Hand-over note after the visit to the home-care service

They look after older people who live alone, and want to lend each client a tabletop companion robot. It talks, shows an animated face, watches through a camera, moves its head, gestures with two arms and rolls about the table. It carries nothing. They would take 10,000 a year.

What they asked for:
- The head turns 35° each way and nods 15° up and down. The arms rise to wave, reach out sideways, bend at the elbow and bring both hands together in front of the chest.
- It rolls at 0.15 m/s or more and never drives off the table.
- Parked, it is at most 350 mm wide, 200 mm deep and 360 mm high. Frail hands lift it, so under 3 kg.
- It stands on an 8° slope, and a 3 N tap at the top of the screen doesn't tip it.
- Clients will lean on it: 100 N straight down on the head, 25 N down on an upper arm. They will also pick it up by both arms.
- Four hours away from the charger at an average of 8 W. It charges from the 12 V adapters they stock, with a 5.5 x 2.5 mm plug.
- Their software is tied to a 7 inch touch display (165 x 100 x 4 mm, picture 154.2 x 85.9 mm) and a processor module 40.5 mm square that gives off 3 W.
- Dry rooms up to 35 °C. Safety to IEC 62368-1.
- Robots come back between clients. The service's own workshop must change the battery with hand tools, without taking the frame apart.

Parts and assembly should stay under about 350 euros.

The maker is a plastics moulder with a hand assembly line. Its moulds can have side slides but no lifters, and it has no paint shop.

## Design

**What the table asks of it**

The display sets the head's width: 165 mm of panel with a light bar and its board on each side takes 187 mm, and the head is 216 mm wide outside. I take 2.5 kg as the working mass, so the weight is 24.5 N. Three cases size the structure: 100 N on the crown, 25 N down on an arm, and the robot hanging from its arms at 12.3 N each.

**Main choices**

| Question | Chosen | Rejected | Why it loses |
|---|---|---|---|
| Axes per arm | four: swing, pitch, lift, elbow | three, without swing | The shoulder ball is 107.5 mm from the centreline and the arm reaches 101 mm, so the hands can never meet |
| What carries the head | a 30 x 42 x 7 ball bearing | the pan servo's own shaft | 100 N x 42 mm = 4.2 N m on a 4.4 mm spline root with a 2 mm hole (8 mm³) is about 530 MPa |
| Ground contact | two wheels, castors front and rear | front castor only | The weight lies about 20 mm ahead of the axle (estimate). That resists 0.5 N m, and the tap gives 3 N x 0.28 m = 0.84 N m |
| Left and right arm structure | the same shoulder shells, fork and elbow link, turned round | handed pieces | Four more moulds against the cost aim. The price is one idle stop tooth on each fork cheek |
| Neck leads | slack through an open bore | slip ring | The head turns only ±40°, so a slip ring would be money for nothing |

**Twelve axes, two servos**

Two neck axes, eight in the arms and two wheels make twelve. Cased serial bus servos bring motor, gears, encoder and driver in one bought part. Two sizes cover everything.

| Axis | Needs | Servo gives, rated / peak |
|---|---|---|
| Arm pitch and lift | about 0.05 N m: 0.10 kg x 9.81 x 0.05 m, arm level | 0.15 / 0.44 N m |
| Swing, elbow | less than that | 0.15 / 0.44 N m |
| Tilt | about 0.17 N m: 0.70 kg x 9.81 x 0.025 m | 0.22 / 0.8 N m |
| Pan | friction and acceleration only, on a level table | 0.22 / 0.8 N m |
| Each wheel | 0.046 N m: 24.5 N x sin 8° x 0.027 m / 2 | 0.22 / 0.8 N m |

The masses are estimates. Tilt, lift and elbow each run between a keyed horn on the servo's spline and a plain journal on its back, so both cheeks of the fork carry load.

**A head that gets leaned on**

The crown is 109 mm above the tilt axis and the face leans back 8°. So 100 N gives 100 x 0.109 x sin 8° = 1.5 N m, more than the servo's 0.8. The head will turn back, and something solid has to catch it. Webs on the head chassis meet the neck's left upright at 22°, two degrees past the working range. There the moment is 5.5 N m, or about 220 N on a web end 25 mm from the axis. With the head facing ahead, the load then stands 39 mm behind the wheel axle, just inside the rear castor at 42 mm. With the head turned, it falls about 6 mm outside the line from wheel to castor, and the robot's own weight has to hold it.

The neck yoke is pressed into the bearing. Its stirrup slides on the pan horn, so the pan servo gives torque and carries no weight.

**Shoulders that get pulled**

Each link sits on 3.2 mm of servo spline with a light press fit and is held down by the bridge, the plate above it. The plate reaches 36 mm from its nearest screw. Taken as a strip 3.5 mm thick and 22 mm wide, it rises 12.3 x 36³ / (3 x 2300 x 79) = 1.1 mm when the robot hangs from both arms. The same sum gives over 5 mm for a 2 mm plate, which would let the link off.

With 25 N on the arm's outer side, 86 mm from the swing axis, spline and upper bush, 31 mm apart, each take about 69 N sideways. Plain bushes are enough at this speed, and cheaper than ball bearings.

**Staying on the table**

The wheels are 54 mm across and 114 mm apart. The front castor is 46 mm ahead of the axle. The rear one is set 0.3 mm higher, so both wheels always bear. Four corner skids, 0.6 mm off the table, catch a tilt. Six drop sensors look ahead of and behind each wheel and 16 mm beyond each castor.

**Pieces**

At 10,000 a year, moulds pay for nearly everything. Self-coloured plastic avoids painting.

| Pieces | Material | Process, and what it asks |
|---|---|---|
| Covers, light holder | PC-ABS V0 | injection moulding; flame-retardant round battery and boards; body and head walls 2.5 mm, arm walls 1.6 mm; most hooks catch in open windows, as there are no lifters |
| Wheel hubs, speaker box | ABS | injection moulding |
| Chassis, upper frame, bridge, head chassis | PC-ABS V0 | injection moulding; flame-retardant beside battery and boards; bearing, swing bush and castor seats machined afterwards |
| Head frame | PC-ABS V0 | injection moulding; slides enter through the cheek openings |
| Forks, elbow links, neck yoke, horns | PA6-GF30 | injection moulding; stiff where joints load it; the yoke's journal is milled to size afterwards |
| Idlers, pitch collars | acetal | injection moulding; they run dry |
| Face lens, light guides, hand windows | PC | injection moulding |
| Ears; tyres, microphone boot | silicone; rubber | pressed |
| Heat spreader | aluminium 5052 | stamped, bent, anodised |
| Battery straps, drive plate | galvanised steel | stamped flat |
| Display gasket, battery pads | foam | die-cut |
| Circuit boards | FR4 | reflow soldered |

Also bought: display, touch glass, touch electrodes, camera, processor module, thermal pad, antenna, battery, loudspeaker, sensors, castors, bearing, bushes, socket, button and screws.

**Heat behind the face**

The module's 3 W goes into a 2 mm aluminium plate with two upright wings. About 0.013 m² at 8 W/m²K puts it some 30 K above the air in the head.

**Power and leads**

Four 18650 cells of 3 Ah give 7.4 V x 6 Ah = 44.4 Wh. They lie low at the front. Twelve stalled servos would draw 15.6 A, so the controller limits them to 6 A in all, and eight fused branches feed them. Arm leads pass through the fork's hollow shaft, whose 8 mm bore takes a servo plug. Pegs grip the leads of arms and neck before they reach their plugs.

**Assembly and workshop**

1. Castors, wheel drives and drop sensors go on the chassis; the upper frame, with its servos and power board, is screwed on from below.
2. The arms, built on the bench, drop onto the swing splines. The bridge with bearing and yoke closes over them, then deck and collar.
3. The head is built on its frame and hung on the yoke; cheeks, head cover and ears follow.
4. Rear cover, battery, front cover and bottom plate finish it.

For a new battery, the bottom plate is pried off, the front cover's four hooks are pressed in through their windows, its leads are unplugged, and two screws free the front strap.

**Check against the brief**

| Target | Verdict |
|---|---|
| Head 35° and 15° | met: ±40° and ±20° |
| Arm gestures | met: pitch 200°, lift 100°, elbow 80°; at 85° of swing the ball is 56 mm from the centreline and the arm reaches 101 mm |
| 0.15 m/s | met: 408°/s on 54 mm wheels is 0.19 m/s, and the controller caps it at 0.16 |
| Never off the edge | to be tested; at full speed the stopping distance is estimated at 14 mm, against 16 mm of warning; that is too tight, so the controller caps the speed at 0.16 m/s: 14 x 0.16 / 0.19 = 12 mm |
| Size | met: 307 x 166 x 320 mm, over the ears, against 350 x 200 x 360 |
| Under 3 kg | met: 2.5 kg |
| 8° slope | missed nose downhill, the rest to be tested; it tips at an estimated 10°, and askew it rocks onto a corner skid at about 8°; switched off, the gears must hold 0.046 N m at each wheel, or the wheels need brakes; nose downhill, the front castor takes all but about 3 N of the weight, while the tyres must hold 24.5 x sin 8° = 3.4 N, so they slide; the castor and its drop sensor must move about 8 mm forward, which leaves some 6 N on the tyres; chassis, bottom plate and front cover must reach further forward there, as the sensor would stand about 70 mm ahead, past the plate's edge; the tyres' grip must be tested as well |
| 3 N tap | to be tested; estimate 24.5 x 0.062 / 0.28 = 5.4 N |
| 100 N on head | to be tested; at mid-tilt the head gives way onto its stop above about 53 N, and sooner when tilted back; so the controller settles it on the stop when its crown is touched, before a client's weight comes, and parks it there before it switches off; whether it gets there in time, and whether the small touch foil behind the ears feels a hand laid on them, must be tested |
| 25 N on arm | missed at the arm's outer side: 25 x 0.08 = 2.0 N m about the wheel tips the robot sideways, as its weight holds only 24.5 x 0.057 = 1.4 N m; even over the shoulder ball it is on the verge of tipping over wheel and front skid; skids on the chassis must catch it, 80 mm out beside each shoulder: 25 x 0.057 = 1.4 N m against 24.5 x 0.08 = 2.0 N m; an arm swung forward puts the load 27 + 86 = 113 mm ahead of the axle, so the front corners need skids 80 mm ahead: 25 x 0.033 = 0.8 N m against 24.5 x 0.06 = 1.5 N m; an arm halfway forward must be tested; the bottom plate ends 70 mm out and 67 mm ahead, and skids that stood on it would lever it off its snap hooks (estimate), so legs have to be worked out that carry them from the chassis past the plate's edge and under the front cover, in the 4 mm above the table |
| Lifting by both arms | to be tested; outstretched, each fork pries its link's shells apart with 12.3 x 134 / 14 = 118 N, and whether their three snap hooks hold that must be worked out |
| Four hours | met: 44.4 / 8 = 5.5 h with a new pack, and 44.4 x 0.8 / 8 = 4.4 h at 80% capacity; 2.2 Ah cells would give 32.6 / 8 = 4.1 h new, but only 3.3 h at 80% |
| Adapter, display, module | met, but for the touch, which is open: 12 V socket for 5.5 x 2.5 mm plugs, 165 x 100 x 4 mm panel behind a 155 x 87 mm opening, 40.5 mm module; touch comes from a separate glass, and the service has yet to say whether its software reads it |
| 35 °C rooms | to be tested; the spreader reaches 35 + 30 = 65 °C before the head's air warms, so that rise and the module's limit are needed first |
| IEC 62368-1 | to be tested; the outer covers are V0 like the chassis, as plain ABS is not flame-retardant; speaker box and wheel hubs are still plain ABS, and must change too unless the standard exempts them |
| Battery change | met: snaps and two screws, and the frame stays whole |
| 350 euros | not costed; shared arm pieces, snaps, plain bushes and unpainted covers serve it, but a priced parts list must come before release |

Two places that keep the robot from dropping when one outstretched hand lifts it:
- The arm's stop fingers are 4.5 mm deep inside the covers. At 3 mm they would see about 100 MPa at the root, close to what damp nylon stands; half as deep again, they see 100 / 1.5² = 44 MPa. Under the shoulder caps there is room for 3 mm only. Each finger takes 24.5 N x 101 mm / (2 x 12 mm) = 103 N, so where it thins down, 103 x 3.4 / (3.9 x 3² / 6) = 60 MPa remain.
- A screw from behind holds the forearm's halves together at the hand. A hidden hook there would let go at about 25 N (estimate), and one hand may carry all 24.5 N.

Trade-offs, the first still open:
- No neck or arm joint has a brake, and there is no separate emergency stop. Holding the button cuts the servos' power; I must ask the service whether that will do.
- An arm comes out whole, but only after body covers, head, deck and bridge.

**It can still tip, drop or roll off**

The skids that the arm load calls for and the front castor's move are not in the model that follows, and they hold up its release. So does every test still open above, first of all those at the table's edge, on the slope, of a client's weight on the head and of lifting by the arms.

design.py (build123d, millimetres) builds the pieces and their assembly, and ends with product, the parts list, where each made piece names the folder of its shop programs. Its other words: bodies: what moves as one, the first standing still; joins: how the copies of a body hold; joints: a tree, each at 0 in the pose drawn; rolls: how it runs on the floor; cables: drawn only; order: each copy with the way it comes from, and how far; show: about six seconds of the product at work; along: threaded on before the wire is fixed; yearly: how many are made in a year; spec: the ratings, loads, sizes and flows of such a product; drives: what moves each axis; tools: tool points with their payload. Part 1 of 4:

FILE: design.py
import math
from bisect import bisect
from functools import cache
from itertools import accumulate, product as each

from build123d import *


PAN = -6
LEAN = 8  # the face leans back by this much in the middle of the tilt range
LIFT = {1: 9, -1: 13}
BEND = {1: 16, -1: 20}

# Axes
NECK_Y = -3
TILT_Y, TILT_Z = -15, 192
FACE_AHEAD, FACE_ABOVE = 44, 35.5  # the middle of the face from the tilt axis
SWING_X, SWING_Y, SHOULDER_Z = 51.5, -27, 123
LINK = 56  # swing axis to the ball's centre
ELBOW_OUT, ELBOW_DOWN = 8, 52  # from the ball's centre
WHEEL_D, WHEEL_W, TRACK = 54, 14, 114

# Moulding
WALL, ARM_WALL, DRAFT = 2.5, 1.6, 0.75
ROOT_R = ARM_WALL / 2  # inside corners between thin walls
SHUT_OFF, GATE_RELIEF = 4, 0.5  # the lean of edges along which steel shuts on steel, and the room for a gate's vestige
SMALL_PILOT, SMALL_CLEAR, SMALL_BOSS = 1.6, 2.3, 4.4  # 2 mm thread-forming and M2 screws
PILOT, CLEAR, BOSS = 2.1, 2.9, 5.6  # 2.6 mm thread-forming screws
BARB, SNAP_PLAY, RETURN_RISE = 0.5, 0.2, 0.35  # what a snap catches by, the play behind a square barb, and the rise of a barb that pulls free
RUNNING, LIGHT_GRIP = 0.25, 0.03  # play of a moulded journal in its bush, and the interference of a keyed push fit
PLATE, FRAME_T = 2, 3  # light and heavy floors of the inner frames

# Skins: rows of (along, from, to, from, to, fullness before, fullness behind); an ellipse has 2.
SEAM_Y = -20  # between front and rear cover
TORSO = ((2.5, -62, 62, -61, 55, 3, 2.5), (5.5, -74, 74, -71, 66, 3, 2.5), (10.5, -82.5, 82.5, -78, 74, 3, 2.5), (20, -89, 89, -82.5, 79.5, 3, 2.5),
         (38, -92.5, 92.5, -84, 82, 3, 2.5), (70, -88, 88, -82, 75, 2.9, 2.4), (100, -79, 79, -73, 61, 2.8, 2.3), (122, -74.5, 74.5, -63, 50, 2.9, 1.95),
         (141, -72, 72, -56, 41, 3, 1.7))
TORSO_TOP = 135.7
SCOOP = ((27, 32, 69, 106.5, 138, 2.4, 2.4), (42, 30, 73, 104.5, 140, 2.3, 2.3), (52, 28, 76, 101.5, 142, 2.3, 2.2), (64, 26, 78, 95.5, 145, 2.3, 2.1),
         (84, 22, 80, 79, 151, 2.3, 2))  # the hollow in which each shoulder link lies, opening forward
DECK_Z = 136
DECK = ((135, -77.9, 77.9, -58.3, 44.2, 3, 1.72, -27, 0), (138, -77.5, 77.5, -58, 43.8, 3, 1.72, -27, 0.2), (141, -76, 76, -56.7, 42.8, 3, 1.72, -26, 0.6),
        (143.7, -71.5, 71.5, -53.5, 41, 2.9, 1.72, -24, 1.3), (145.5, -62, 62, -48, 37.5, 2.6, 1.8, -19, 2.2), (146.4, -46, 46, -40.5, 32, 2.3, 1.9, -10, 3.2),
        (146.8, -28, 28, -31, 25, 2, 2, -3, 4))  # these rows end with the y of the widest place and the slope, which rises rearward
HEAD = ((0, -100, 100, -67, 68, 2.75, 2.75), (2.5, -102.3, 102.3, -70, 70.3, 2.75, 2.75), (8, -105, 105, -73.3, 72.8, 2.7, 2.7), (26, -108, 108, -75, 75, 2.6, 2.6),
        (55, -102, 102, -70, 71.5, 2.5, 2.5), (82, -84, 84, -57, 59, 2.4, 2.4), (102, -56, 56, -37, 39.5, 2.2, 2.2), (112, -25, 25, -16, 18, 2, 2),
        (114, -8, 8, -5, 6, 2, 2))
HEAD_SEAM = 26
EAR_Y = 36
EAR = ((46, 24, 89, -11, 13, 2.2, 2.2), (60, 29.5, 88, -10, 12, 2.2, 2.2), (73, 39, 85, -8.5, 9.5, 2.2, 2.2), (80, 46, 82, -7, 7.5, 2.2, 2.2),
       (87, 54.5, 77, -5, 5, 2.1, 2.1), (91, 61.5, 71.5, -2.6, 2.6, 2, 2), (92, 65, 68.3, -0.9, 0.9, 2, 2))
EAR_HOLLOW = ((50, 35, 85, -21, -4, 2.2, 2.2), (66, 41, 81.5, -19, -3.5, 2.2, 2.2), (76, 49, 79, -16, -3.5, 2.2, 2.2), (83, 58, 74.5, -13, -4, 2, 2), (86, 64.5, 69, -9.5, -6, 2, 2))
EAR_PEGS, EAR_PEG_D = ((57, 65.3), (70, 59.7)), 4  # x and height of each peg's barb
ARM_SEAM = 3  # between inner and outer upper arm cover
UPPER_ARM = ((-74, -19, 19, -11.5, 27.5, 2.8, 2.6), (-52, -20.5, 20.5, -13.7, 29.7, 2.8, 2.7), (-38, -20.7, 20.7, -13.7, 30, 2.8, 2.7), (-22, -19.3, 19.3, -12.5, 29, 2.8, 2.5),
             (-8, -16, 16, -10, 26.3, 2.6, 2.4), (4, -10, 10, -6, 22, 2.4, 2.2))
HAND = ((-49, 0.5, 6.5, -3.5, 3.5, 2, 2), (-47.5, -4.5, 12, -10, 10, 2, 2), (-42, -11.5, 17.5, -17, 17, 2.1, 2.1), (-32, -17.4, 21, -21.5, 21.5, 2.3, 2.3),
        (-20, -20, 22, -22.5, 22.5, 2.5, 2.5), (3, -21.3, 21.7, -20.3, 20.3, 2.7, 2.7))

# Face
LENS = (98.3, -65.3, 66.3)  # half width, bottom, top
LENS_BACK, FACE_BACK = 2.1, 4.1
SCREEN_W, SCREEN_H, SCREEN_Z = 155, 87, 3
PANEL_W, PANEL_H, PANEL_T = 165, 100, 4  # outline of a 7 inch panel
TOUCH_GLASS, TOUCH_TAIL = (163, 99, 0.7), (14, 4)  # bonded to the back of the lens, and the slot for its tail
GASKET_T, GASKET_FITTED = 1.5, 1
PANEL_BACK = FACE_BACK + GASKET_FITTED + PANEL_T
CAMERA_Z, CAMERA_D, CAMERA_W = 57, 5, 8.5
BAR_X, BAR_W, BAR_L = 85.3, 2.4, 44
BAR_BOARD, BAR_BOARD_X, BAR_BOARD_Y, BAR_SCREWS = (10, 64, 1), 88.5, 8.5, 56
CHEEK = (-54, 46, 5, 54)  # bottom, top, front, rear
CHEEK_RIB_X, CHEEK_RIB_H, CHEEK_GATE_X = 95, 36, 102
NECK_GAP_W, NECK_GAP_FRONT, NECK_GAP_TOP = 67, 14, -37

HEAD_SCREWS = [(x, z) for x, z in each((-34, 34), (-56, 56))]
SPOT_FACE, BOOT_SQUEEZE, HEAD_COMB = 0.4, 0.8, (27, -22)
TILT_STOP, STOP_HORN = 22, 30  # two degrees past the range, and how far the yoke's horn stands above the tilt axis
ELECTRODE, ELECTRODE_Y, CROWN_Y, ANTENNA, ANTENNA_Z = (14, 30, 0.2), 32, 70, (40, 8, 0.2), -57
HEAD_SNAP_X, HEAD_SNAP_Y, HEAD_SNAP_W, HEAD_SNAPS = 84.5, 17, 6, (-35, 40)
HEAD_LEDGES = ((12, 66.2, 72.2), (45, 63, 69), (50, -62, -67.9))  # x, inner and outer edge of the ribs that keep the head cover flush and carry a push on it
LOOP_WINDOW, LOOP_W = HEAD_SNAP_W + 1.2, HEAD_SNAP_W + 5
MAIN_BOARD, MAIN_Y, MAIN_Z = (140, 48, 1.6), 15, 26
CAMERA_TAB = (28, 10)  # carries the camera's socket above the processor module
MAIN_HOLES = [(x, z) for x, z in each((-66, 66), (-20, 20))]
MODULE_W, MODULE_T, PAD_T, PAD_FITTED = 40.5, 3, 1.5, 1.2
MODULE_POSTS = [(x, MAIN_Z + z) for x, z in each((-21, 21), (-12, 12))]
SPREADER_Y = MAIN_Y + MAIN_BOARD[2] + MODULE_T + PAD_FITTED
SPREADER_W, SPREADER_H, SPREADER_T, SPREADER_NOTCH = 58, 68, 2, (33, 8, 12)  # the notches' width, and their depth at tilt servo and camera socket
WING_X, WING_H, WING_L, WING_R = 30.5, 44, 51, 2  # where the spreader's wings bend, their height, straight length and inner radius
SPREADER_HOLES = [(x, z) for x, z in each((-24, 24), (-29, 29))]
MIC_BOARD, MIC_Y, MIC_Z = (64, 32, 1.2), 44, 62.5
MIC_SCREWS = ((-25, -11.5, 8), (25, -11.5, 8), (0, 10, 5.8))  # x, y and the depth of the pilot
MICS = ((24, 0), (12, 9), (-12, 9), (-24, 0), (-12, -9), (12, -9))
HEAD_VENTS = [(x, z) for x, z in each(range(-24, 25, 6), (14, 20, 26))]

# Servos, with the output on z and the top face on z = 0
SPLINE_D, SPLINE_ROOT, SPLINE_TEETH, SPLINE_H, SPLINE_CREST_R = 4.95, 4.4, 25, 3.5, 0.15  # servo spline 25T
SMALL = ((-6, 17), 12, 23)  # length from and to, width, height
LUG_HOLES, LUG_Z, LUG_T = (-8.5, 19.5), -7.5, 1.5
LARGE = ((-11, 34), 24, 26.5)
SIDE_HOLES = [(x, z) for x, z in each((4, 28), (-6.25, -20.25))]
FOOT_HOLES = [(x, y) for x, y in each((7, 29), (-8, 8))]
SPIGOT_D, SPIGOT_H = 5, 1
JAW, NECK_JAW, JAW_T = 14.5, 16.25, 3  # half the gap between a fork's cheeks, and their thickness
SERVO_INSET = 3.6  # top face from the cheek
HORN_AF, IDLER_D, HUB_FLANGE, HUB_BORE, HUB_HOLE = 8.6, 8, (12, 1.2), 4.6, 11.4
SPLINE_SEAT = 5  # where a centre screw bears, above the top face

# Arm
BALL_R, BAND, CAP_GAP_R = 24, 14, 20.4
TONGUE_R, ELBOW_GAP, BEVEL = 17.5, 0.6, 42
SLOT_LEAN = 3  # the tongue's slot widens toward the covers' seam
LINK_R, LINK_TOP, LINK_BOTTOM = 26.5, 12, -18
PITCH_FACE = 7.5  # the pitch servo's top face from the swing axis
LINK_PEGS, LINK_HOOKS = ((1, -17.5), (-18.5, 6.5)), ((11, -16), (11, 16), (-9, -16))
LINK_HOOK_W, LINK_HOOK_T, LINK_CATCH_Z = 6, 1.6, 8.4
FORK_BACK, FORK_W, FORK_END, SHAFT_D = 28.9, 14, -12, 12
FORK_BORE, FORK_WINDOW = 8, (5.4, 7.4)  # they pass a servo's 7 x 3.2 plug
PITCH_BUSH, SWING_BUSH, WHEEL_BUSH = (12, 14, 7, 20), (8, 10, 5.5, 15), (8, 10, 4, 15)  # bore, outside, length, flange
PITCH_BUSH_X, LEAD_HOLE = 19.8, 6
PITCH_COLLAR_D, PITCH_COLLAR_L, LUG_R, LUG_W = 13, 5.8, 9.5, 2.5  # the fork's inner journal and its stop lug
LUG_ANGLE, TOOTH_ANGLE, LUG_TURN = 30, 42, 60  # pitch stops at 204 degrees forward and 84 back
LIFT_STOPS, STOP_REACH = (-6, 103), 12  # where the elbow link's fingers meet the fork, and how far along them it bears
FINGER_X, FINGER_Y, FINGER_Z = (10.4, 13.4), 16.3, (3.4, 6.4)  # the fingers' tips, under the caps
FINGER_ROOT_Y, FINGER_ROOT_Z = 12, (3.4, 7.9)  # inside the covers the fingers are half as deep again
LOCATOR_Z, LOCATOR_D = -40, 2.5  # pegs of the upper arm covers
PALM = Plane((1, 0, -27), (0, 1, 0), (-math.cos(math.radians(38)), 0, -math.sin(math.radians(38))))
WINDOW_L, WINDOW_W, WINDOW_BACK = 30, 15, 8.5
SPOT_BOARD, SPOT_SOCKETS = (22, 12, 1), (-3.5, 4.5)  # sockets for its lead and its touch electrode
HAND_ELECTRODE = ((-15, -3), (-29, -17))  # y and z, under the back of the hand

# Body
PIR_Z, PIR_D, PIR_Y, PIR_SCREWS = 123, 12, -50, 20
SHIELD_W, SHIELD_BOTTOM = 22, 109.5
LIGHT_Z = 85.5
PINHOLE_D, BELLY_HOLES_X, BELLY_HOLES_Z = 1.5, 8.5, 37.5
VENT_PITCH, VENT_ROWS = 3.6, ((13, 50, 5), (16.5, 48.2, 7), (20, 53.6, 6), (23.5, 62.6, 4))  # z, first x and number of the vents at each lower corner
NECK_R = 31.5

SOLE, SOLE_Z = (70, -67, 63), 4  # the bottom plate: half width, front, rear
FLOOR_Z, SHELF_Z, BRIDGE_Z = 15, 92, 138.1  # top faces of chassis, upper frame and the bridge's bearing seat
BRIDGE_T, DISH_D, DISH_SLOPE = 3.5, 55, 20  # the bridge's plate, and the dish under the yoke's flange, in which it thins down to BRIDGE_Z
BRIDGE_TOP = BRIDGE_Z - PLATE + BRIDGE_T
TOWERS = ((-50, -47), (50, -47), (-32, 43), (32, 43))
POSTS = ((-17, -36), (17, -36), (-25, 22), (25, 22))
TOWER_TOP, TOWER_BOSS = 2.5, 3.5  # what the frame screws pass through, and the bosses that take them
COMBS = ((-31, 2, 2.4), (-18, -15, 1.8), (18, -15, 2.8), (31, 2, 2.4))  # x, y and gap of the pegs that grip the leads of arms and neck
CASTOR_D, CASTOR_SEAT, CASTOR_GRIP = 18, 6.5, 0.07
CASTORS = ((-46, CASTOR_SEAT), (42, CASTOR_SEAT + 0.3))  # y and seat; the rear one hangs clear, so that both wheels always bear
SKIDS, SKID_Z = ((-46, -54), (46, -54), (-33, 51), (33, 51)), 0.6
# A drop sensor looks down ahead of and behind each wheel, and 16 beyond each castor; capped at 0.16 m/s, the robot stops in 12.
DROP_SENSORS = ((59, -32, 180), (-59, -32, 0), (54.5, 28.5, 150), (-54.5, 28.5, 30), (0, -62.5, 0), (0, 58, 0))  # x, y and the way to its screw
DROP_SCREW, DROP_Z, DROP_T = 9, 9.3, 1
DROP_WAYS = ((59, -32), (-59, -32), (54.5, 31.5), (-54.5, 31.5), (-39, -60.5), (0, 57))  # slots in the chassis for their plugs
SOLE_HOOKS, SOLE_RIBS = ((-61, -41), (61, -41), (-42, 44), (42, 44)), ((-55.5, -41), (55.5, -41), (-34, 16), (34, 16))
WHEEL_BUSH_X, WHEEL_SHIFT = 68.25, 4.3  # where the bush's flange lies on the tub, and how far a wheel drive slides outward into it
BELLY_ELECTRODE, BELLY_Z = (40, 20), 60
BATTERY, BATTERY_Y = (69, 38, 38), -35
FOAM_PAD, FOAM_FITTED, FOAM_X = (18, 14, 2), 1.4, 22
STRAP_X, STRAP_W, STRAP_TAB, STRAP_T = 42, 38, 14, 2
DRIVE_PLATE, DRIVE_PLATE_Y, DRIVE_WINDOW = (92, 42, 2), 12, (30, 20)
STRAP_Z = FLOOR_Z + 2 * FOAM_FITTED + BATTERY[2]
BATTERY_Z, DOOR_Y = (FLOOR_Z + STRAP_Z) / 2, BATTERY_Y - BATTERY[1] / 2 - FOAM_FITTED
POWER_BOARD, POWER_Y, POWER_Z = (84, 76, 1.6), -5, 78
POWER_HOLES = [(x, y) for x, y in each((-37, 37), (-33, 33))]
REAR_SCREWS = ((-14, 63.5, 18), (14, 63.5, 18), (0, 52, 95))
WELL_FLOOR, LUG_DEPTH = 1.8, 8
CLIP_X, CLIP_Y = 44, 10
DECK_CLIPS, DECK_CATCH_Z = (-42, 30), 131
BEARING, BEARING_GRIP, BUSH_GRIP = (30, 42, 7), 0.08, 0.07  # bearing 6806, and the interference of the press fits
SPEAKER_Y, SPEAKER_Z, SPEAKER_PITCH, SPEAKER_CUT = 69, 49, 33, 37
PORT_X, PORT_Y, PORT_Z, PORT_HOLE = 42, 68, 31, 12.2
HOLDER_Y, HOLDER_H, HOLDER_WINDOW = -62, 9, (30.3, 6.6)
PAN_STOP, PAN_STOP_R = 44, 25  # four degrees past the range
YOKE_Z, COLLAR_SCREW_R, COLLAR_TAB_Z = 141.5, 24.5, 148
SIDE_SNAPS = ((88.3, 26, -10.5), (81.4, 84, 18.5))  # place and slope of the inner wall
SEAM_TABS = ((80, 18.5), (84.5, 33.5), (83.5, 55), (78.5, 76.5), (74, 91.5))  # inner edge and height of the ribs that back the front cover's wall
# The power board's sockets open outward at its edges, where a finger reaches them over the tub: the edge, and x or y along it.
POWER_SOCKETS = {**{name: ((0, -1), x) for name, x in (("front drop", -29), ("tilt", -20.5), ("presence", -12), ("chest light", -4), ("neck", 8), ("battery", 23.5))},
                 **{name: ((0, 1), x) for name, x in (("charge", -20), ("rear drop", -11), ("speaker", 0), ("pan", 11), ("button", 21))},
                 **{f"{side} {name}": ((s, 0), y) for side, s in (("left", 1), ("right", -1))
                    for name, y in (("front drop", -30.5), ("hand", -22.8), ("arm", -13), ("shoulder", -1.5), ("wheel", 10), ("rear drop", 19))}}
MAIN_SOCKETS = {"neck": (47, 9), "display": (-46, 7), "camera": (0, 55), "microphones": (47, 43), "antenna": (40, 25), "left bar": (62, 36.5), "right bar": (-62, 36.5),
                "left touch": (62, 15.5), "right touch": (-62, 15.5), "crown touch": (38, 45.5), "touch glass": (-28, 7), "service": (66.3, 26)}
SPEAKER_PILOTS = (5.2, 9.5)  # depth of the upper and the lower pair
BAR_SOCKET, GROUND_PAD = (1.2, 0), (-40, 25)
SWING_FACE = SHOULDER_Z + LINK_BOTTOM - 0.3
PAN_FACE = SHELF_Z + LARGE[2]
WHEEL_FACE = TRACK / 2 - WHEEL_W / 2 - 3


# ---------------------------------------------------------------- shapes that many pieces use

def tan(degrees):
    return math.tan(math.radians(degrees))


def polygon(points, r=0):
    face = Face(Wire.make_polygon([(u, v, 0) for u, v in points]))
    face = face if face.normal_at().Z > 0 else Face(Wire.make_polygon([(u, v, 0) for u, v in reversed(points)]))
    return face.fillet_2d(r, face.vertices()) if r else face


def prism(plane, points, length, draft=0, r=0):
    """A polygon on the plane, drawn along its normal and narrowing by the draft."""
    face = polygon(points, r)
    return plane * (Solid.extrude_taper(face, (0, 0, length), draft) if draft else Solid.extrude(face, (0, 0, length)))


def arched(plane, points, length):
    """A prism whose outline runs in an arc through its first three points."""
    edges = [Edge.make_three_point_arc(*points[:3]), *(Edge.make_line(a, b) for a, b in zip(points[2:], points[3:] + points[:1]))]
    return plane * Solid.extrude(Face(Wire(edges)), (0, 0, length))


def rib(xs, ys, zs, way="+z", draft=DRAFT, r=0):
    """A block that has these sizes at its tip, which points along way, and grows toward its root."""
    spans, k, sign = [sorted(v) for v in (xs, ys, zs)], "xyz".index(way[1]), int(way[0] + "1")
    length, root = spans[k][1] - spans[k][0], [sum(s) / 2 for s in spans]
    root[k], grow = spans[k][sign < 0], length * tan(draft)
    u, v = ((spans[i % 3][1] - spans[i % 3][0]) / 2 + grow for i in (k + 1, k + 2))
    plane = Plane(root, [i == (k + 1) % 3 for i in range(3)], [sign * (i == k) for i in range(3)])
    return prism(plane, [(-u, -v), (u, -v), (u, v), (-u, v)], length, draft, r and r + grow)


def block(xs, ys, zs):
    return rib(xs, ys, zs, draft=0)


def span(middle, size):
    return middle - size / 2, middle + size / 2


def peg(root, tip, d, draft=DRAFT):
    """A round boss or cored hole of diameter d at its tip, growing toward its root."""
    way = Vector(tip) - Vector(root)
    plane = Plane(root, z_dir=way)
    return Solid.make_cone(d / 2 + way.length * tan(draft), d / 2, way.length, plane) if draft else Solid.make_cylinder(d / 2, way.length, plane)


def pin(a, b, d):
    return peg(a, b, d, 0)


def cored(mouth, floor, d):
    """A deep pilot hole with draft, of diameter d halfway down."""
    return peg(mouth, floor, d - (Vector(floor) - Vector(mouth)).length * tan(0.55), 0.55)


def rounded(room, way, r=ROOT_R):
    """A room with the edges of its floor rounded; the floor lies toward way."""
    return room.fillet(r, room.faces().sort_by(Axis((0, 0, 0), way))[-1].edges())


def footed(shape, floor, r=ROOT_R / 2):
    """Ribs or bosses that stand on the floor, a plane, with a radius round their feet. They come on a patch of it, 0.2 thick."""
    box = floor.to_local_coords(shape).bounding_box()
    whole = shape.split(floor) + floor * block((box.min.X - 2 * r, box.max.X + 2 * r), (box.min.Y - 2 * r, box.max.Y + 2 * r), (-0.2, 0))
    patch = whole.faces().filter_by(floor).sort_by(Axis(floor.origin, floor.z_dir))[1]
    return whole.fillet(r, patch.inner_wires().edges())


def creases(edges, *solids):
    """Those edges that lie where the surfaces of the solids meet."""
    return [edge for edge in edges if all(solid.shell().distance_to(edge @ 0.5) < 0.01 for solid in solids)]


def ball(r, at=(0, 0, 0), poles=(0, 0, 1)):
    return Solid.make_sphere(r, Plane(at, z_dir=poles), -90, 90)


def spline(z0=0.3, z1=SPLINE_H, tight=0):
    """The servo spline 25T, and its socket: straight flanks that run into a round crest."""
    crest, root = Vector((SPLINE_D - tight) / 2, 0), Vector((SPLINE_ROOT - tight) / 2, 0).rotate(Axis.Z, 180 / SPLINE_TEETH)
    centre = crest - Vector(SPLINE_CREST_R, 0)
    touch = centre + ((root - centre).normalized() * SPLINE_CREST_R).rotate(Axis.Z, -math.degrees(math.acos(SPLINE_CREST_R / (root - centre).length)))
    tooth = [Edge.make_line((root.X, -root.Y), (touch.X, -touch.Y)), Edge.make_three_point_arc((touch.X, -touch.Y), crest, touch), Edge.make_line(touch, root)]
    teeth = Wire([edge.rotate(Axis.Z, k * 360 / SPLINE_TEETH) for k in range(SPLINE_TEETH) for edge in tooth])
    return Pos(0, 0, z0) * Solid.extrude(Face(teeth), (0, 0, z1 - z0))


def hexagon(af):
    return [(af / math.sqrt(3) * math.cos(k * math.pi / 3), af / math.sqrt(3) * math.sin(k * math.pi / 3)) for k in range(6)]


def outline(z, x0, x1, y0, y1, before, behind, mid, lean=0, side=0):
    """A rounded outline at height z, widest at y = mid, leaning in from there for draft. With side, that half only, run a little past mid."""
    x, half, edges, steps = (x0 + x1) / 2, (x1 - x0) / 2, [], 14
    for deep, power in [(y0 - mid, before)] * (side < 1) + [(y1 - mid, behind)] * (side > -1):
        inward = min(lean * abs(deep), 0.6 * half)
        turns = [k * math.pi / 400 for k in range(401)]
        rise = [math.sin(t) ** (2 / power) if 0 < k < 400 else 0 for k, t in enumerate(turns)]
        fine = [Vector(x + (half - inward * r) * math.copysign(abs(math.cos(t)) ** (2 / power), math.cos(t)), mid + deep * r, z) for t, r in zip(turns, rise)]
        run = [0, *accumulate((b - a).length for a, b in zip(fine, fine[1:]))]
        spots = [(bisect(run, s := run[-1] * k / steps) - 1, s) for k in range(1, steps)]
        points = [fine[0], *(fine[i] + (fine[i + 1] - fine[i]) * ((s - run[i]) / (run[i + 1] - run[i])) for i, s in spots), fine[-1]]
        ways = [Vector(-inward, way * deep, 0).normalized() * (run[-1] / steps) for way in (1, -1)]
        points = [points[0] - ways[0], *points, points[-1] + ways[1]] if side else points
        edges.append(Edge.make_spline(points, ways, parameters=list(range(len(points))), scale=False))
    return Wire([*edges, Edge.make_line(points[-1], points[0])] if side else edges)


def even(rows, count):
    """Rows at even steps, on curves that pass through the given ones and never overshoot them."""
    steps = [math.hypot(b[0] - a[0], max(abs(v - u) for u, v in zip(a[1:5], b[1:5]))) for a, b in zip(rows, rows[1:])]
    rates = [[(v - u) / h for u, v in zip(a, b)] for a, b, h in zip(rows, rows[1:], steps)]
    slopes = [rates[0], *([2 * p * q / (p + q) if p * q > 0 else 0 for p, q in zip(a, b)] for a, b in zip(rates, rates[1:])), rates[-1]]
    out = []
    for i in range(count):
        s, k = i * sum(steps) / (count - 1), 0
        while k < len(steps) - 1 and s > steps[k]:
            s, k = s - steps[k], k + 1
        t, h = s / steps[k], steps[k]
        out.append([(1 + 2 * t) * (1 - t) ** 2 * a + t * (1 - t) ** 2 * h * p + t * t * (3 - 2 * t) * b + t * t * (t - 1) * h * q
                    for a, b, p, q in zip(rows[k], rows[k + 1], slopes[k], slopes[k + 1])])
    return out


@cache
def skin(rows, wall=0, mid=0, side=0, draft=1.5, count=12):
    """A smooth solid along z through the rows; with wall, the room that far inside it."""
    rows, wires, outward = even(rows, count), [], (-1, 1, -1, 1)
    for k, (z, *sides, before, behind) in enumerate(rows):
        a, b = rows[max(k - 1, 0)], rows[min(k + 1, count - 1)]
        slopes = [(b[i] - a[i]) / (b[0] - a[0]) * way for i, way in enumerate(outward, 1)]
        shift = wall * math.sin(math.atan(sum(slopes) / 4))
        sides = [v - way * (wall * math.hypot(1, s) - shift * s) for v, s, way in zip(sides, slopes, outward)]
        lean = tan(draft) * min(math.hypot(1, max(map(abs, slopes[:2]))), 4)
        wires.append(outline(z + shift, *sides, before, behind, sum(sides[2:]) / 2 if mid is None else mid, lean, side))
    return Solid.make_loft(wires)


def latch(at, reach, width, lean=0):
    """A snap hook that stands on a cover's rim. at: on the inner wall, x outward, z toward the other cover, whose wall has come in by lean at the catch."""
    profile = [(-1.4 - lean, 0), (-0.15, 0), (-0.15 - lean, reach), (BARB - lean, reach), (BARB - lean, reach + 0.5), (-0.35 - lean, reach + 2.2), (-1.25 - lean, reach + 2.2)]
    return at * (prism(Plane.XZ.offset(-width), profile, 2 * width) & rib((-4, 4), span(0, width - 0.3), (-1, reach + 3)))


def latch_root(at, width, lean=0, depth=16):
    return at * rib((-1.55 - lean, 3), span(0, width + 0.5), (-depth, 0.5))


def latch_window(at, reach, width, lean=0, out=4):
    """The window that takes the barb; the shop's moulds have no lifters for blind catches"""
    return at * block((-0.7 - lean, out), span(0, width + 0.6), (reach - SNAP_PLAY, reach + 2.3))


def hook(at, reach, width, back=0):
    """A snap hook that stands on a plate, with a return ramp of 55 degrees. at: under the edge that it catches, x toward that edge; its foot is set back by back."""
    profile = [(-1.75 - back, -0.5), (-0.3 - back, -0.5), (-0.1, reach - 0.07), (BARB, reach + RETURN_RISE), (BARB, reach + 0.7), (-0.35, reach + 2.3), (-1.3, reach + 2.3)]
    return at * (prism(Plane.XZ.offset(-width), profile, 2 * width) & rib((-4, 4), span(0, width), (-1, reach + 3)))


def hook_core(at, reach, width, back, below):
    """The tapered steel that comes through the plate to form the hook's barb."""
    top = reach + RETURN_RISE
    profile = [(-0.3 - back - (0.2 + back) * (below - 0.5) / (reach + 0.43), -below), (3, -below), (3, top), (BARB, top), (-0.1, reach - 0.07)]
    return at * (prism(Plane.XZ.offset(-width), profile, 2 * width) & rib((-4, 0.9), span(0, width + 0.6), (-below, top), draft=SHUT_OFF))


def comb(plane, gap, height):
    """Two pegs between which a lead is pressed, to keep a pull off its plug. The lead runs along the plane's y."""
    return [plane * peg((x, 0, 0), (x, 0, height), 2.4) for x in span(0, gap + 2.4)]


def both_sides(points):
    """An outline that is symmetric about x = 0, from its right half."""
    return [*points, *((-x, y) for x, y in reversed(points))]


def plate(points, top, thick, r=3):
    return prism(Plane.XY.offset(top - thick), both_sides(points), thick, r=r)


def facing(at, way, x_dir=None):
    return Plane(at, x_dir, way).location if x_dir else Plane(at, z_dir=way).location


def mirrored(part):
    with BuildPart() as other:
        add(part.mirror(Plane.YZ))
    return other.part


# ---------------------------------------------------------------- servos and their couplings

def make_small_servo_case():
    (x0, x1), width, height = SMALL
    with BuildPart() as case:
        add(rib((x0, x1), span(0, width), (-height, 0), draft=0, r=1))
        add(rib((LUG_HOLES[0] - 2, LUG_HOLES[1] + 2), span(0, width - 2), (LUG_Z, LUG_Z + LUG_T), draft=0, r=2))
        add(pin((0, 0, -height), (0, 0, -height - SPIGOT_H), SPIGOT_D))
        add([pin((x, 0, LUG_Z), (x, 0, 0), 2.2) for x in LUG_HOLES], mode=Mode.SUBTRACT)
        add([pin((0, 0, -4.1), (0, 0, 0), 5.1), pin((0, 0, -4.1), (0, 0, -2.4), 9.2), pin((0, 0, -height - SPIGOT_H), (0, 0, -height + 4), 2)], mode=Mode.SUBTRACT)
        add([block((6, 13), (s * width / 2, s * (width / 2 - 2)), span(-17, 3.2)) for s in (1, -1)], mode=Mode.SUBTRACT)  # bus sockets
    return case.part


def make_large_servo_case():
    (x0, x1), width, height = LARGE
    with BuildPart() as case:
        add(rib((x0, x1), span(0, width), (-height, 0), draft=0, r=2.5))
        add(pin((0, 0, -height), (0, 0, -height - SPIGOT_H), SPIGOT_D))
        add([pin((0, 0, -4.1), (0, 0, 0), 5.1), pin((0, 0, -4.1), (0, 0, -2.4), 9.2), pin((0, 0, -height - SPIGOT_H), (0, 0, -height + 4), 2)], mode=Mode.SUBTRACT)
        add([pin((x, s * width / 2, z), (x, s * (width / 2 - 4.5), z), 2) for (x, z), s in each(SIDE_HOLES, (1, -1))], mode=Mode.SUBTRACT)
        add([pin((x, y, -height), (x, y, -height + 4), 2) for x, y in FOOT_HOLES], mode=Mode.SUBTRACT)
        add([block(span(18, 4.5), span(s * 5.5, 9), (-height, -height + 3)) for s in (1, -1)], mode=Mode.SUBTRACT)  # bus sockets
    return case.part


def make_servo_output():
    with BuildPart() as output:
        add([pin((0, 0, -4), (0, 0, -2.5), 9), pin((0, 0, -4), (0, 0, 0.3), 5), spline(0.3, SPLINE_H)])
        add(pin((0, 0, SPLINE_H), (0, 0, -2), 2), mode=Mode.SUBTRACT)
    return output.part


def make_horn():
    """Couples a servo's spline to the hexagon in a fork's cheek"""
    top = SERVO_INSET + JAW_T
    with BuildPart() as horn:
        add(prism(Plane((0, 0, top), (1, 0, 0), (0, 0, -1)), hexagon(HORN_AF), top - 0.3, 0.6))
        chamfer(horn.faces().sort_by(Axis.Z)[0].edges(), 0.4)
        add(pin((0, 0, top), (0, 0, top + HUB_FLANGE[1]), HUB_FLANGE[0]))
        add([spline(), pin((0, 0, 0), (0, 0, top), SMALL_CLEAR), peg((0, 0, top + 2), (0, 0, SPLINE_SEAT), HUB_BORE)], mode=Mode.SUBTRACT)
    return horn.part


IDLER_L = JAW + JAW_T + 0.2 - (SMALL[2] - JAW + SERVO_INSET)
IDLER_SEAT = 2.5


def make_idler():
    """The journal opposite the horn, screwed to the servo's back"""
    with BuildPart() as idler:
        add(peg((0, 0, IDLER_L), (0, 0, 0), IDLER_D - 0.1, 0.55))
        chamfer(idler.faces().sort_by(Axis.Z)[0].edges(), 0.4)
        add(pin((0, 0, IDLER_L), (0, 0, IDLER_L + HUB_FLANGE[1]), HUB_FLANGE[0]))
        add([pin((0, 0, 0), (0, 0, SPIGOT_H), SPIGOT_D + 0.2), pin((0, 0, 0), (0, 0, IDLER_L), SMALL_CLEAR), peg((0, 0, IDLER_L + 2), (0, 0, IDLER_SEAT), HUB_BORE)], mode=Mode.SUBTRACT)
    return idler.part


def cheek_holes(seat, jaw):
    """The hexagon for the horn and the bore for the idler. seat: the servo's top face."""
    return [seat * prism(Plane.XY.offset(SERVO_INSET - 1), hexagon(HORN_AF + 0.02), JAW_T + 2),
            seat * pin((0, 0, SERVO_INSET - 2 * jaw + 1), (0, 0, SERVO_INSET - 2 * jaw - JAW_T - 1), IDLER_D + 0.2)]


def bush(bore, outside, length, flange):
    with BuildPart() as sleeve:
        add(pin((0, 0, 1 - length), (0, 0, 0), outside))
        chamfer(sleeve.faces().sort_by(Axis.Z)[0].edges(), 0.4)
        add(pin((0, 0, 0), (0, 0, 1), flange))
        add(pin((0, 0, -length), (0, 0, 2), bore), mode=Mode.SUBTRACT)
    return sleeve.part


# ---------------------------------------------------------------- shoulder link: origin on the swing axis, x toward the ball

PITCH_SEAT = Plane((PITCH_FACE, 0, 0), (0, 1, 0), (1, 0, 0))
SWING_SEAT = Plane.XY.offset(SWING_FACE - SHOULDER_Z)
STUB_TOP = LINK_TOP + 5.5


def link_form(wall=0, sides=(-1, 1)):
    """The barrel of the shoulder link, or the room in it."""
    r, top, bottom, edges = LINK_R - wall, LINK_TOP - wall, LINK_BOTTOM + wall, []
    if -1 in sides:
        edges += [Edge.make_line((0, 0, bottom), (r - 9 + wall / 2, 0, bottom)), Edge.make_three_point_arc((r - 9 + wall / 2, 0, bottom), (r - 2.6 + wall / 8, 0, -10 + wall / 2), (r, 0, 0))]
    if 1 in sides:
        edges += [Edge.make_three_point_arc((r, 0, 0), (r - 0.45, 0, 6 - wall / 2), (r - 1.4, 0, top)), Edge.make_line((r - 1.4, 0, top), (0, 0, top))]
    ends = [(0, 0, top), (0, 0, bottom)] if len(sides) == 2 else [(r, 0, 0), (0, 0, 0), (0, 0, top if 1 in sides else bottom)]
    edges += [Edge.make_line(a, b) for a, b in zip(ends, ends[1:])]
    return Rot(0, 0, 200) * Solid.revolve(Face(Wire(edges)), 360, Axis.Z)


def link_openings():
    """The seat of the pitch bush, and the lead's way in on the side that stays hidden."""
    return [pin((PITCH_BUSH_X - 0.3, 0, 0), (LINK_R + 1, 0, 0), PITCH_BUSH[1]), pin((-LINK_R + 4, 0, 0), (-LINK_R - 1, 0, 0), LEAD_HOLE)]


LINK_LATCHES = [Plane((x, y, 0), (0, math.copysign(1, y), 0), (0, 0, 1)) for x, y in LINK_HOOKS]


def link_hook(at):
    """Stands on the lower shell and catches in a pocket of the upper one, under the deck"""
    t, z = LINK_HOOK_T, LINK_CATCH_Z + 0.05
    profile = [(-t, 0), (0, 0), (-0.05, z), (BARB + 0.15, z), (BARB + 0.15, z + 0.5), (-0.3, z + 2.4), (0.15 - t, z + 2.4)]
    return at * (prism(Plane.XZ.offset(-LINK_HOOK_W), profile, 2 * LINK_HOOK_W) & rib((-4, 4), span(0, LINK_HOOK_W - 0.3), (0, z + 3)))


def link_pocket(at, wall=0):
    return at * rib((-LINK_HOOK_T - 1 - wall, 1.2 + wall), span(0, LINK_HOOK_W + 0.5 + 2 * wall), (LINK_CATCH_Z - wall, LINK_TOP + 1), "-z")


def sector(angle, r0, r1):
    """The corners of a tooth with radial flanks, about +y."""
    return both_sides([(r * math.sin(math.radians(angle / 2)), r * math.cos(math.radians(angle / 2))) for r in (r0, r1)])


def pitch_tooth():
    """The stop that the collar's lug meets at both ends of its turn"""
    (x0, z0), (x1, z1), *_ = sector(TOOTH_ANGLE, PITCH_COLLAR_D / 2 + 0.9, LUG_R + 0.4)
    flanks = prism(Plane.YZ, both_sides([(x0, -z0), (x1, -z1), (x1 + 0.2, LINK_BOTTOM)]), LINK_R)
    return flanks & rib(span(PITCH_FACE + PITCH_COLLAR_L - LUG_W / 2, LUG_W - 0.6), (-9, 9), (LINK_BOTTOM, -z0 + 1))


def link_shell(side):
    (y0, y1), width, height = SMALL
    way, away, floor, back = "+z" if side < 0 else "-z", "-z" if side < 0 else "+z", side * 20, PITCH_FACE - height
    with BuildPart() as shell:
        add(link_form(0, (side,)))
        with BuildPart(mode=Mode.SUBTRACT):
            add(link_form(ARM_WALL, (side,)))
            with BuildPart(mode=Mode.PRIVATE) as cradle:  # the pitch servo's cradle holds its far end only, so that its output follows the fork's journals
                add([rib(span(x, 1), (y0 - 1.8, 30), (floor, side * 0.5), way) for x in (-13, 4.5)])
                add(rib((back, PITCH_FACE), (y0 - RUNNING / 2, y1 + RUNNING / 2), (0, side * (width + RUNNING) / 2), away), mode=Mode.SUBTRACT)
                add(rib((-30, 4.5), span(14.6, 1), (floor, side * 0.5), way) - rib((back - 0.03, PITCH_FACE), (y0, y1), (0, side * width / 2), away))
            add(footed(cradle.part, Plane.XY.offset(LINK_BOTTOM + ARM_WALL)) if side < 0 else cradle.part, mode=Mode.SUBTRACT)
            seat = rib((PITCH_FACE + 0.3, PITCH_FACE + 1.7), span(0, PITCH_COLLAR_D + 4), (floor, 0), way)
            add(seat - pin((0, 0, 0), (LINK_R, 0, 0), PITCH_COLLAR_D + RUNNING), mode=Mode.SUBTRACT)  # the inner bearing
            add([rib((PITCH_BUSH_X + 0.15, PITCH_BUSH_X + 1.2), (-30, 30), (floor, 0), way), rib((PITCH_BUSH_X - 2.2, PITCH_BUSH_X - 1.2), (-4, 4), (floor, side * 8.6), way)], mode=Mode.SUBTRACT)
            add([peg((x, y, floor), (x, y, 0), 4.4 if side < 0 else 3.2) for x, y in LINK_PEGS], mode=Mode.SUBTRACT)
            if side < 0:
                add([peg((0, 0, floor), (0, 0, LINK_BOTTOM + 4.8), 8.2), pitch_tooth(), *(at * rib((-LINK_HOOK_T, BARB + 0.2), span(0, LINK_HOOK_W), (floor, 0), draft=0.55) for at in LINK_LATCHES)], mode=Mode.SUBTRACT)
            else:
                add([link_pocket(at, 1.4) for at in LINK_LATCHES], mode=Mode.SUBTRACT)
        add(link_openings(), mode=Mode.SUBTRACT)
        if side < 0:
            add([SWING_SEAT * spline(tight=LIGHT_GRIP), *(peg((x, y, 0), (x, y, -12.5), 2.18, 0.52) for x, y in LINK_PEGS)], mode=Mode.SUBTRACT)
            add([link_hook(at) for at in LINK_LATCHES])
        else:
            add([peg((x, y, 0), (x, y, -4), 2.28, 0.52) for x, y in LINK_PEGS])  # they only locate
            add([link_pocket(at) + at * block((-LINK_HOOK_T - 0.9, 0.05), span(0, LINK_HOOK_W + 0.3), (LINK_CATCH_Z - 1.5, LINK_TOP)) for at in LINK_LATCHES], mode=Mode.SUBTRACT)
            add(pin((0, 0, LINK_TOP - 0.3), (0, 0, STUB_TOP), SWING_BUSH[3] + 1), mode=Mode.SUBTRACT)  # end play under the bush's flange
            add(peg((0, 0, LINK_TOP - 0.3), (0, 0, STUB_TOP), SWING_BUSH[0] - RUNNING - 0.05, 0.55))  # the upper pivot
            chamfer(shell.faces().sort_by(Axis.Z)[-1].edges(), 0.5)
            add(peg((0, 0, LINK_TOP - 3), (0, 0, STUB_TOP - ARM_WALL), 4.4), mode=Mode.SUBTRACT)
    return shell.part


def make_lower_link_shell():
    return link_shell(-1)


def make_upper_link_shell():
    return link_shell(1)


def make_pitch_collar():
    """The fork's inner journal, with the stop lug."""
    top = PITCH_COLLAR_L - 0.1
    with BuildPart() as collar:
        add(peg((0, 0, top), (0, 0, 0.3), PITCH_COLLAR_D - 0.05, 0.55))
        chamfer(collar.faces().sort_by(Axis.Z)[0].edges(), 0.3)
        add(prism(Plane.XY.offset(top - LUG_W), sector(LUG_ANGLE, PITCH_COLLAR_D / 2 - 1, LUG_R), LUG_W))
        add(prism(Plane.XY, hexagon(HORN_AF - LIGHT_GRIP), PITCH_COLLAR_L), mode=Mode.SUBTRACT)
    return collar.part


# ---------------------------------------------------------------- shoulder fork, caps and upper arm: origin at the ball's centre, x outward

SERVO_TOP = JAW - SERVO_INSET
LIFT_SEAT = Plane((0, -SERVO_TOP, 0), (0, 0, -1), (0, -1, 0))
LIFT_HORN = Plane((0, -SERVO_TOP, 0), (1, 0, 0), (0, -1, 0))
FORK_SEAT = Plane((PITCH_FACE - LINK, 0, 0), (0, 1, 0), (1, 0, 0))
ELBOW_SEAT = Plane((SERVO_TOP, 0, 0), (0, 0, -1), (1, 0, 0))
ELBOW = Pos(ELBOW_OUT, 0, -ELBOW_DOWN)
LINK_HALF = SERVO_TOP + LUG_Z  # the lugs lie on the elbow link
CAP_HOOK, CAP_CATCH = (-7, -1), JAW + 1.7


BORE_END = PITCH_FACE - LINK + PITCH_COLLAR_L + 1.4


def fork_bore(mouth=1 - BALL_R, more=0):
    """The way for the leads' plugs, and the well of the centre screw."""
    return peg((mouth, 0, 0), (BORE_END - more, 0, 0), FORK_BORE + more, 0.55) + peg((BORE_END, 0, 0), (PITCH_FACE - LINK + SPLINE_SEAT - more, 0, 0), HUB_BORE + more)


def stop_face(k, start):
    """The face of the fork on which a finger lies flat at the lower (0) or upper (1) end of the lift: x and z of its root and its tip."""
    return [tuple(Vector(x, FINGER_Z[k]).rotate(Axis.Z, LIFT_STOPS[k]))[:2] for x in (start, STOP_REACH)]


def lift_stops():
    """A nose and a tooth on each cheek stop the arm before the band's slot closes on the leads. The second tooth serves the other arm."""
    nose, tooth = stop_face(0, 5), stop_face(1, 8)
    upper = [*nose[::-1], *tooth, (tooth[1][0] - 0.8, tooth[1][1] - 0.4), (FORK_END, FORK_W / 2 - 0.5)]
    return prism(Plane.XZ.offset(-30), [*upper, *((x, -z) for x, z in reversed(upper))], 60)


def make_shoulder_fork():
    """The U that carries the arm; its hollow shaft takes the lead."""
    half, top = FORK_W / 2, 11
    with BuildPart() as fork:
        with BuildSketch():
            with BuildLine():
                Polyline((FORK_END, 19.9), (FORK_END, 0), (-FORK_BACK, 0), (-FORK_BACK, 6.2))
                ThreePointArc((-FORK_BACK, 6.2), (-22.3, 16), (FORK_END, 19.9))
            make_face()
        revolve(axis=Axis.X)
        add(rib((-40, FORK_END - 0.2), (-30, 30), (0, half), draft=1.5) + rib((-40, FORK_END - 0.2), (-30, 30), (-half, 0), "-z", 1.5), mode=Mode.INTERSECT)
        with BuildPart():  # cheeks
            add([rib((FORK_END - 3, STOP_REACH + 1), (s * (JAW - 1), s * (JAW + JAW_T - 0.15)), (0, t * top), "+z" if t > 0 else "-z") for s, t in each((1, -1), (1, -1))])
            add(block((FORK_END - 2, 0), (-30, 30), (-half, half)) + pin((0, -30, 0), (0, 30, 0), FORK_W) + lift_stops(), mode=Mode.INTERSECT)
        add([peg((0, 0, t * top), (0, 0, 0), 2 * BALL_R + 1.2) & rib((-30, 30), (-JAW, JAW), (t * top, 0), "-z" if t > 0 else "+z") for t in (1, -1)], mode=Mode.SUBTRACT)
        add(pin((PITCH_FACE - LINK + PITCH_COLLAR_L, 0, 0), (-FORK_BACK + 1, 0, 0), SHAFT_D - RUNNING))
        chamfer(fork.faces().sort_by(Axis.X)[0].edges(), 0.3)
        add(FORK_SEAT * prism(Plane.XY.offset(0.3), hexagon(HORN_AF), PITCH_COLLAR_L))
        chamfer(fork.faces().sort_by(Axis.X)[0].edges(), 0.4)
        add([FORK_SEAT * spline(), FORK_SEAT * pin((0, 0, 0), (0, 0, 6), SMALL_CLEAR), fork_bore(), *cheek_holes(LIFT_HORN, JAW)], mode=Mode.SUBTRACT)
        add(rib((BORE_END + 0.1, BORE_END + 0.1 + FORK_WINDOW[0]), span(0, FORK_WINDOW[1]), (SHAFT_D / 2, 0), "-z", r=0.8), mode=Mode.SUBTRACT)  # the leads' window
        add([block(span(sum(CAP_HOOK) / 2, 6.4), (s * (JAW - 1), s * CAP_CATCH), (t * (half - 0.7), t * 9)) for s, t in each((1, -1), (1, -1))], mode=Mode.SUBTRACT)  # catches for the caps
    return fork.part


def cap_notch():
    return rib((-30, FORK_END + 0.3), span(0, FORK_W + 0.5), (JAW - 1, BALL_R))


def make_shoulder_cap():
    """Completes the ball over each cheek of the fork; z points away from the ball's centre."""
    grip = FORK_W / 2 + 0.1
    with BuildPart() as cap:
        add(Rot(-90, 0, 0) * ball(BALL_R, poles=(1, 0, 0)) & block((-30, 30), (-30, 30), (JAW, 30)))
        with BuildPart(mode=Mode.SUBTRACT):
            add(Rot(-90, 0, 0) * ball(BALL_R - ARM_WALL, poles=(1, 0, 0)))
            for s in (1, -1):  # two hooks with a return ramp, and a shoulder that rests on the cheek
                hook = [(grip - 0.7, BALL_R), (grip - 0.6, JAW + JAW_T), (grip, JAW + JAW_T), (grip, CAP_CATCH + 0.05), (grip - 0.5, CAP_CATCH - 0.3), (grip - 0.5, JAW + 1.1),
                        (grip + 0.1, JAW + 0.1), (grip + 1.1, JAW + 0.1), (grip + 1.25, BALL_R)]
                add(prism(Plane.YZ.offset(-10), [(s * y, z) for y, z in hook], 10) & rib(CAP_HOOK, (-20, 20), (JAW, BALL_R), "-z"), mode=Mode.SUBTRACT)
        add(cap_notch(), mode=Mode.SUBTRACT)
    return cap.part


def make_elbow_link():
    """The upper arm's bone: a frame round the lift servo with two stop fingers, and the elbow's fork"""
    (z0, z1), width, _ = SMALL
    x, left, right, beam = width / 2 + 0.1, ELBOW_OUT - JAW - 2.5, ELBOW_OUT + JAW + 2.5, -31
    frame = [(-x - 2.2, -z0 + 2.3), (x + 2.2, -z0 + 2.3), (x + 2.2, -z1 + 0.5), (right, beam + 3), (right, beam), (left, beam), (left, beam + 4), (-x - 2.2, -z1 - 3)]
    finger = [(x, 0), (x, LINK_HALF), (FINGER_X[0] - 0.1, BAND), (FINGER_X[0], FINGER_Y), (right, FINGER_Y), (right, 0)]
    with BuildPart() as link:
        for s in (1, -1):
            way, at = "+y" if s > 0 else "-y", Plane((0, 0, 0), (-s, 0, 0), (0, s, 0))
            with BuildPart():
                add(prism(at, [(-s * u, v) for u, v in frame], LINK_HALF, DRAFT))
                add(prism(at, [(-s * u, v) for u, v in ((-x, -z1 - 2.3), (x + 1.5, -z1 - 2.3), (right - 4.5, beam + 2.2), (-x, beam + 2.2))], LINK_HALF), mode=Mode.SUBTRACT)
                add([peg((0, 0, -z), (0, s * LINK_HALF, -z), SMALL_BOSS + 0.2) for z in LUG_HOLES])
                add([rib((x, FINGER_X[1]), (0, s * y), depth, way) & prism(Plane.XY, [(u, s * v) for u, v in finger], 10)
                     for y, depth in ((FINGER_Y, FINGER_Z), (FINGER_ROOT_Y, FINGER_ROOT_Z))])
                add(rib((-x, x), (s * 5, 0), (-z1 - 0.1, -z0 + 0.1), "-y" if s > 0 else "+y"), mode=Mode.SUBTRACT)
            for t in (1, -1):
                cheek = rib((ELBOW_OUT + t * (JAW + 0.1), ELBOW_OUT + t * (JAW + JAW_T - 0.1)), (0, s * 7), (-ELBOW_DOWN - 8, beam + 4), way)
                add(cheek & (block((-20, 40), (-7, 7), (-ELBOW_DOWN, 0)) + ELBOW * pin((-30, 0, 0), (30, 0, 0), 14)))
        add([pin((0, -5, -z), (0, 5, -z), SMALL_PILOT) for z in LUG_HOLES], mode=Mode.SUBTRACT)
        add([*cheek_holes(ELBOW * ELBOW_SEAT.location, JAW), pin((-20, 0, LOCATOR_Z), (40, 0, LOCATOR_Z), LOCATOR_D)], mode=Mode.SUBTRACT)
    return link.part


def arm_way(side, toward=1):
    return "+x" if side * toward > 0 else "-x"

def upper_arm_form(side, wall=0):
    """The outside of the inner (-1) or outer (1) cover, or the room in it."""
    limb = Rot(0, 0, -90) * skin(UPPER_ARM, wall, ARM_SEAM, side, count=8)
    start, inset = ARM_SEAM - side * 6, wall + 0.2
    corner = (inset * (1 / math.cos(math.radians(BEVEL)) - 1) / tan(BEVEL), inset)
    above = [(side * y, z - ELBOW_DOWN) for y, z in (corner, (30, inset), (30, 70), (-30, 70), (-30, corner[1] + (30 + corner[0]) * tan(BEVEL)))]
    keep = prism(Plane((start, 0, 0), (0, side, 0), (side, 0, 0)), above, 40, DRAFT) + peg((start, 0, -ELBOW_DOWN), (start + side * 40, 0, -ELBOW_DOWN), 2 * (TONGUE_R - wall - 0.5))
    band = ball(BALL_R - wall, poles=(0, 1, 0))
    if not wall:
        return (limb & keep) + band
    inside = BAND - wall * 0.875
    slab = rib((start, start + side * 40), span(0, 2 * inside - 0.9), (-8.5, 30), arm_way(side))
    band &= rib((start, start + side * 40), span(0, 2 * inside - 0.9), (-30, 30), arm_way(side))
    band = band.fillet(ROOT_R, [edge for edge in band.edges().filter_by(GeomType.CIRCLE) if abs(edge.arc_center.Y) > inside / 2])
    return (limb & keep & (slab + rib((start, start + side * 40), (-30, 30), (-80, -8), arm_way(side)))) + band


def cap_rooms(out=12):
    """Where the caps and the fork's cheeks turn, and the holes for horn and idler."""
    return [peg((0, s * (BAND + out), 0), (0, s * BAND, 0), 2 * CAP_GAP_R, 2) + pin((0, s * (BAND + 1), 0), (0, s * (BAND - 2.5), 0), HUB_HOLE) for s in (1, -1)]


def flank_windows(more=0):
    """Under the caps, the outer cover's flanks end in a square edge before the limb's wall thins them out"""
    edge = [(ARM_SEAM - 1, -7.4), (11.7, -7.5), (18, -12.8), (ARM_SEAM - 1, -24)]
    window = prism(Plane.XZ.offset(-20), [(x + more, z + more) for x, z in edge], 40) & pin((0, -20, 0), (0, 20, 0), 2 * (CAP_GAP_R + more))
    return [window & block((0, 30), (s * (BAND - 2), s * (BAND + 0.5)), (-30, 0)) for s in (1, -1)]


def finger_slots(more=0):
    """The outer cover's flanks slide over the elbow link's fingers"""
    play = 0.3 + more
    slot = rib((ARM_SEAM - 1, FINGER_X[1] + play), (-20, 20), (FINGER_Z[0] - play, FINGER_Z[1] + play), "+x")
    return [slot & block((0, 30), (s * (BAND - 2), s * (BAND + 0.5)), (0, 30)) for s in (1, -1)]


def elbow_land():
    """Behind the elbow, the outer cover's wall ends square before the tongue's slot thins it out"""
    return arched(Plane((0, 22, -ELBOW_DOWN), (1, 0, 0), (0, -1, 0)), [(ELBOW_OUT + JAW, 7.3), (18.4, 4.6), (15.4, -0.5), (ELBOW_OUT + JAW, -0.5)], 5.4)


def upper_arm_slots(side):
    """The slot for the elbow's tongue, and the one in the band through which the lead sweeps."""
    tip = ELBOW_OUT + side * JAW
    return [peg((ARM_SEAM - side, 0, -ELBOW_DOWN), (tip, 0, -ELBOW_DOWN), 2 * (TONGUE_R + ELBOW_GAP), SLOT_LEAN),
            rib((ARM_SEAM - side, -26 if side < 0 else 7), span(0, 2.8), (-3.5 if side < 0 else 18, 26), arm_way(side))]


ARM_LATCHES = [(Plane((ARM_SEAM, s * (BAND - 1.45), 11), (0, s, 0), (1, 0, 0)), 5.5, 4.5, 0.05) for s in (1, -1)] + [(Plane((ARM_SEAM, 19.05, -40), (0, 1, 0), (1, 0, 0)), 5.5, 4.5, 0.35)]


@cache
def upper_arm_cover(side):
    cheek = ELBOW_OUT + side * (JAW + JAW_T)
    with BuildPart() as cover:
        add(upper_arm_form(side))
        split(bisect_by=Plane((ARM_SEAM, 0, 0), z_dir=(side, 0, 0)))
        with BuildPart(mode=Mode.SUBTRACT):
            add(upper_arm_form(side, ARM_WALL))
            add([peg((side * 40, 0, LOCATOR_Z), (cheek + side * 0.02, 0, LOCATOR_Z), 3.6), peg((cheek + side, 0, LOCATOR_Z), (cheek - side * 2.5, 0, LOCATOR_Z), LOCATOR_D - 0.15)], mode=Mode.SUBTRACT)
            if side > 0:  # a post that straddles the elbow link
                add(rib((6.5, 30), (-5, 5), span(2, 1), "-x") - rib((0, 8.35), span(0, 2 * LINK_HALF + 0.05), (-1, 5), "+x"), mode=Mode.SUBTRACT)
            else:
                add([latch_root(at, width, lean, 20) for at, _, width, lean in ARM_LATCHES], mode=Mode.SUBTRACT)
        add([*cap_rooms(), *upper_arm_slots(side)], mode=Mode.SUBTRACT)
        if side > 0:
            add([*(latch_window(*snap) for snap in ARM_LATCHES), *flank_windows(), *finger_slots(), elbow_land()], mode=Mode.SUBTRACT)
        else:
            add([latch(*snap) for snap in ARM_LATCHES])
    return cover.part


def make_left_outer_arm_cover():
    return upper_arm_cover(1)


def make_left_inner_arm_cover():
    return upper_arm_cover(-1)


def make_right_outer_arm_cover():
    return mirrored(upper_arm_cover(1))


def make_right_inner_arm_cover():
    return mirrored(upper_arm_cover(-1))


# ---------------------------------------------------------------- forearm: origin on the elbow's axis, x outward

def forearm_form(side, wall=0):
    """The outside of the front (-1) or rear (1) half, or the room in it."""
    slope = BEVEL if side < 0 else 4
    below = Plane((0, 0, -(wall + 0.3) / math.cos(math.radians(slope))), z_dir=(0, -side * math.sin(math.radians(slope)), -math.cos(math.radians(slope))))
    hand = skin(HAND, wall, 0, side, count=11).split(below)
    tongue = pin((-BAND - 1, 0, 0), (BAND + 1, 0, 0), 2 * (TONGUE_R - wall))
    if wall:
        tongue &= rib(span(0, 2 * (BAND - wall * 0.875) - 0.5), (-side * 2, side * 20), (-20, 20), "+y" if side > 0 else "-y")
        tongue = tongue.fillet(ROOT_R, tongue.edges().filter_by(GeomType.LINE, reverse=True))
    return hand + tongue


def cheek_rooms(out=12):
    """Where the upper arm's cheeks turn, and the holes for horn and idler."""
    return [peg((s * (BAND + out), 0, 0), (s * BAND, 0, 0), 2 * (TONGUE_R + ELBOW_GAP), 1.5) + pin((s * (BAND + 1), 0, 0), (s * (BAND - 2.5), 0, 0), HUB_HOLE) for s in (1, -1)]


def window_form(more=0, z0=WINDOW_BACK):
    """The oval of the hand light, narrowing outward."""
    return PALM * Solid.make_loft([Wire([Edge.make_ellipse(WINDOW_L / 2 + more + (18 - z) * tan(2), WINDOW_W / 2 + more + (18 - z) * tan(2), Plane.XY.offset(z))]) for z in (z0, 26)], True)


def tongue_slot():
    return rib(span(-5.5, 5), (-10, 1), (12, 20), "-y")


HAND_LATCHES = [(Plane((s * (BAND - 1.45), 0, 9.3), (s, 0, 0), (0, 1, 0)), 5.5, 4.5, 0.05) for s in (1, -1)]
HAND_PEG = (11, -30)
HAND_SCREW = (11, -38)  # holds the halves shut at the fingers
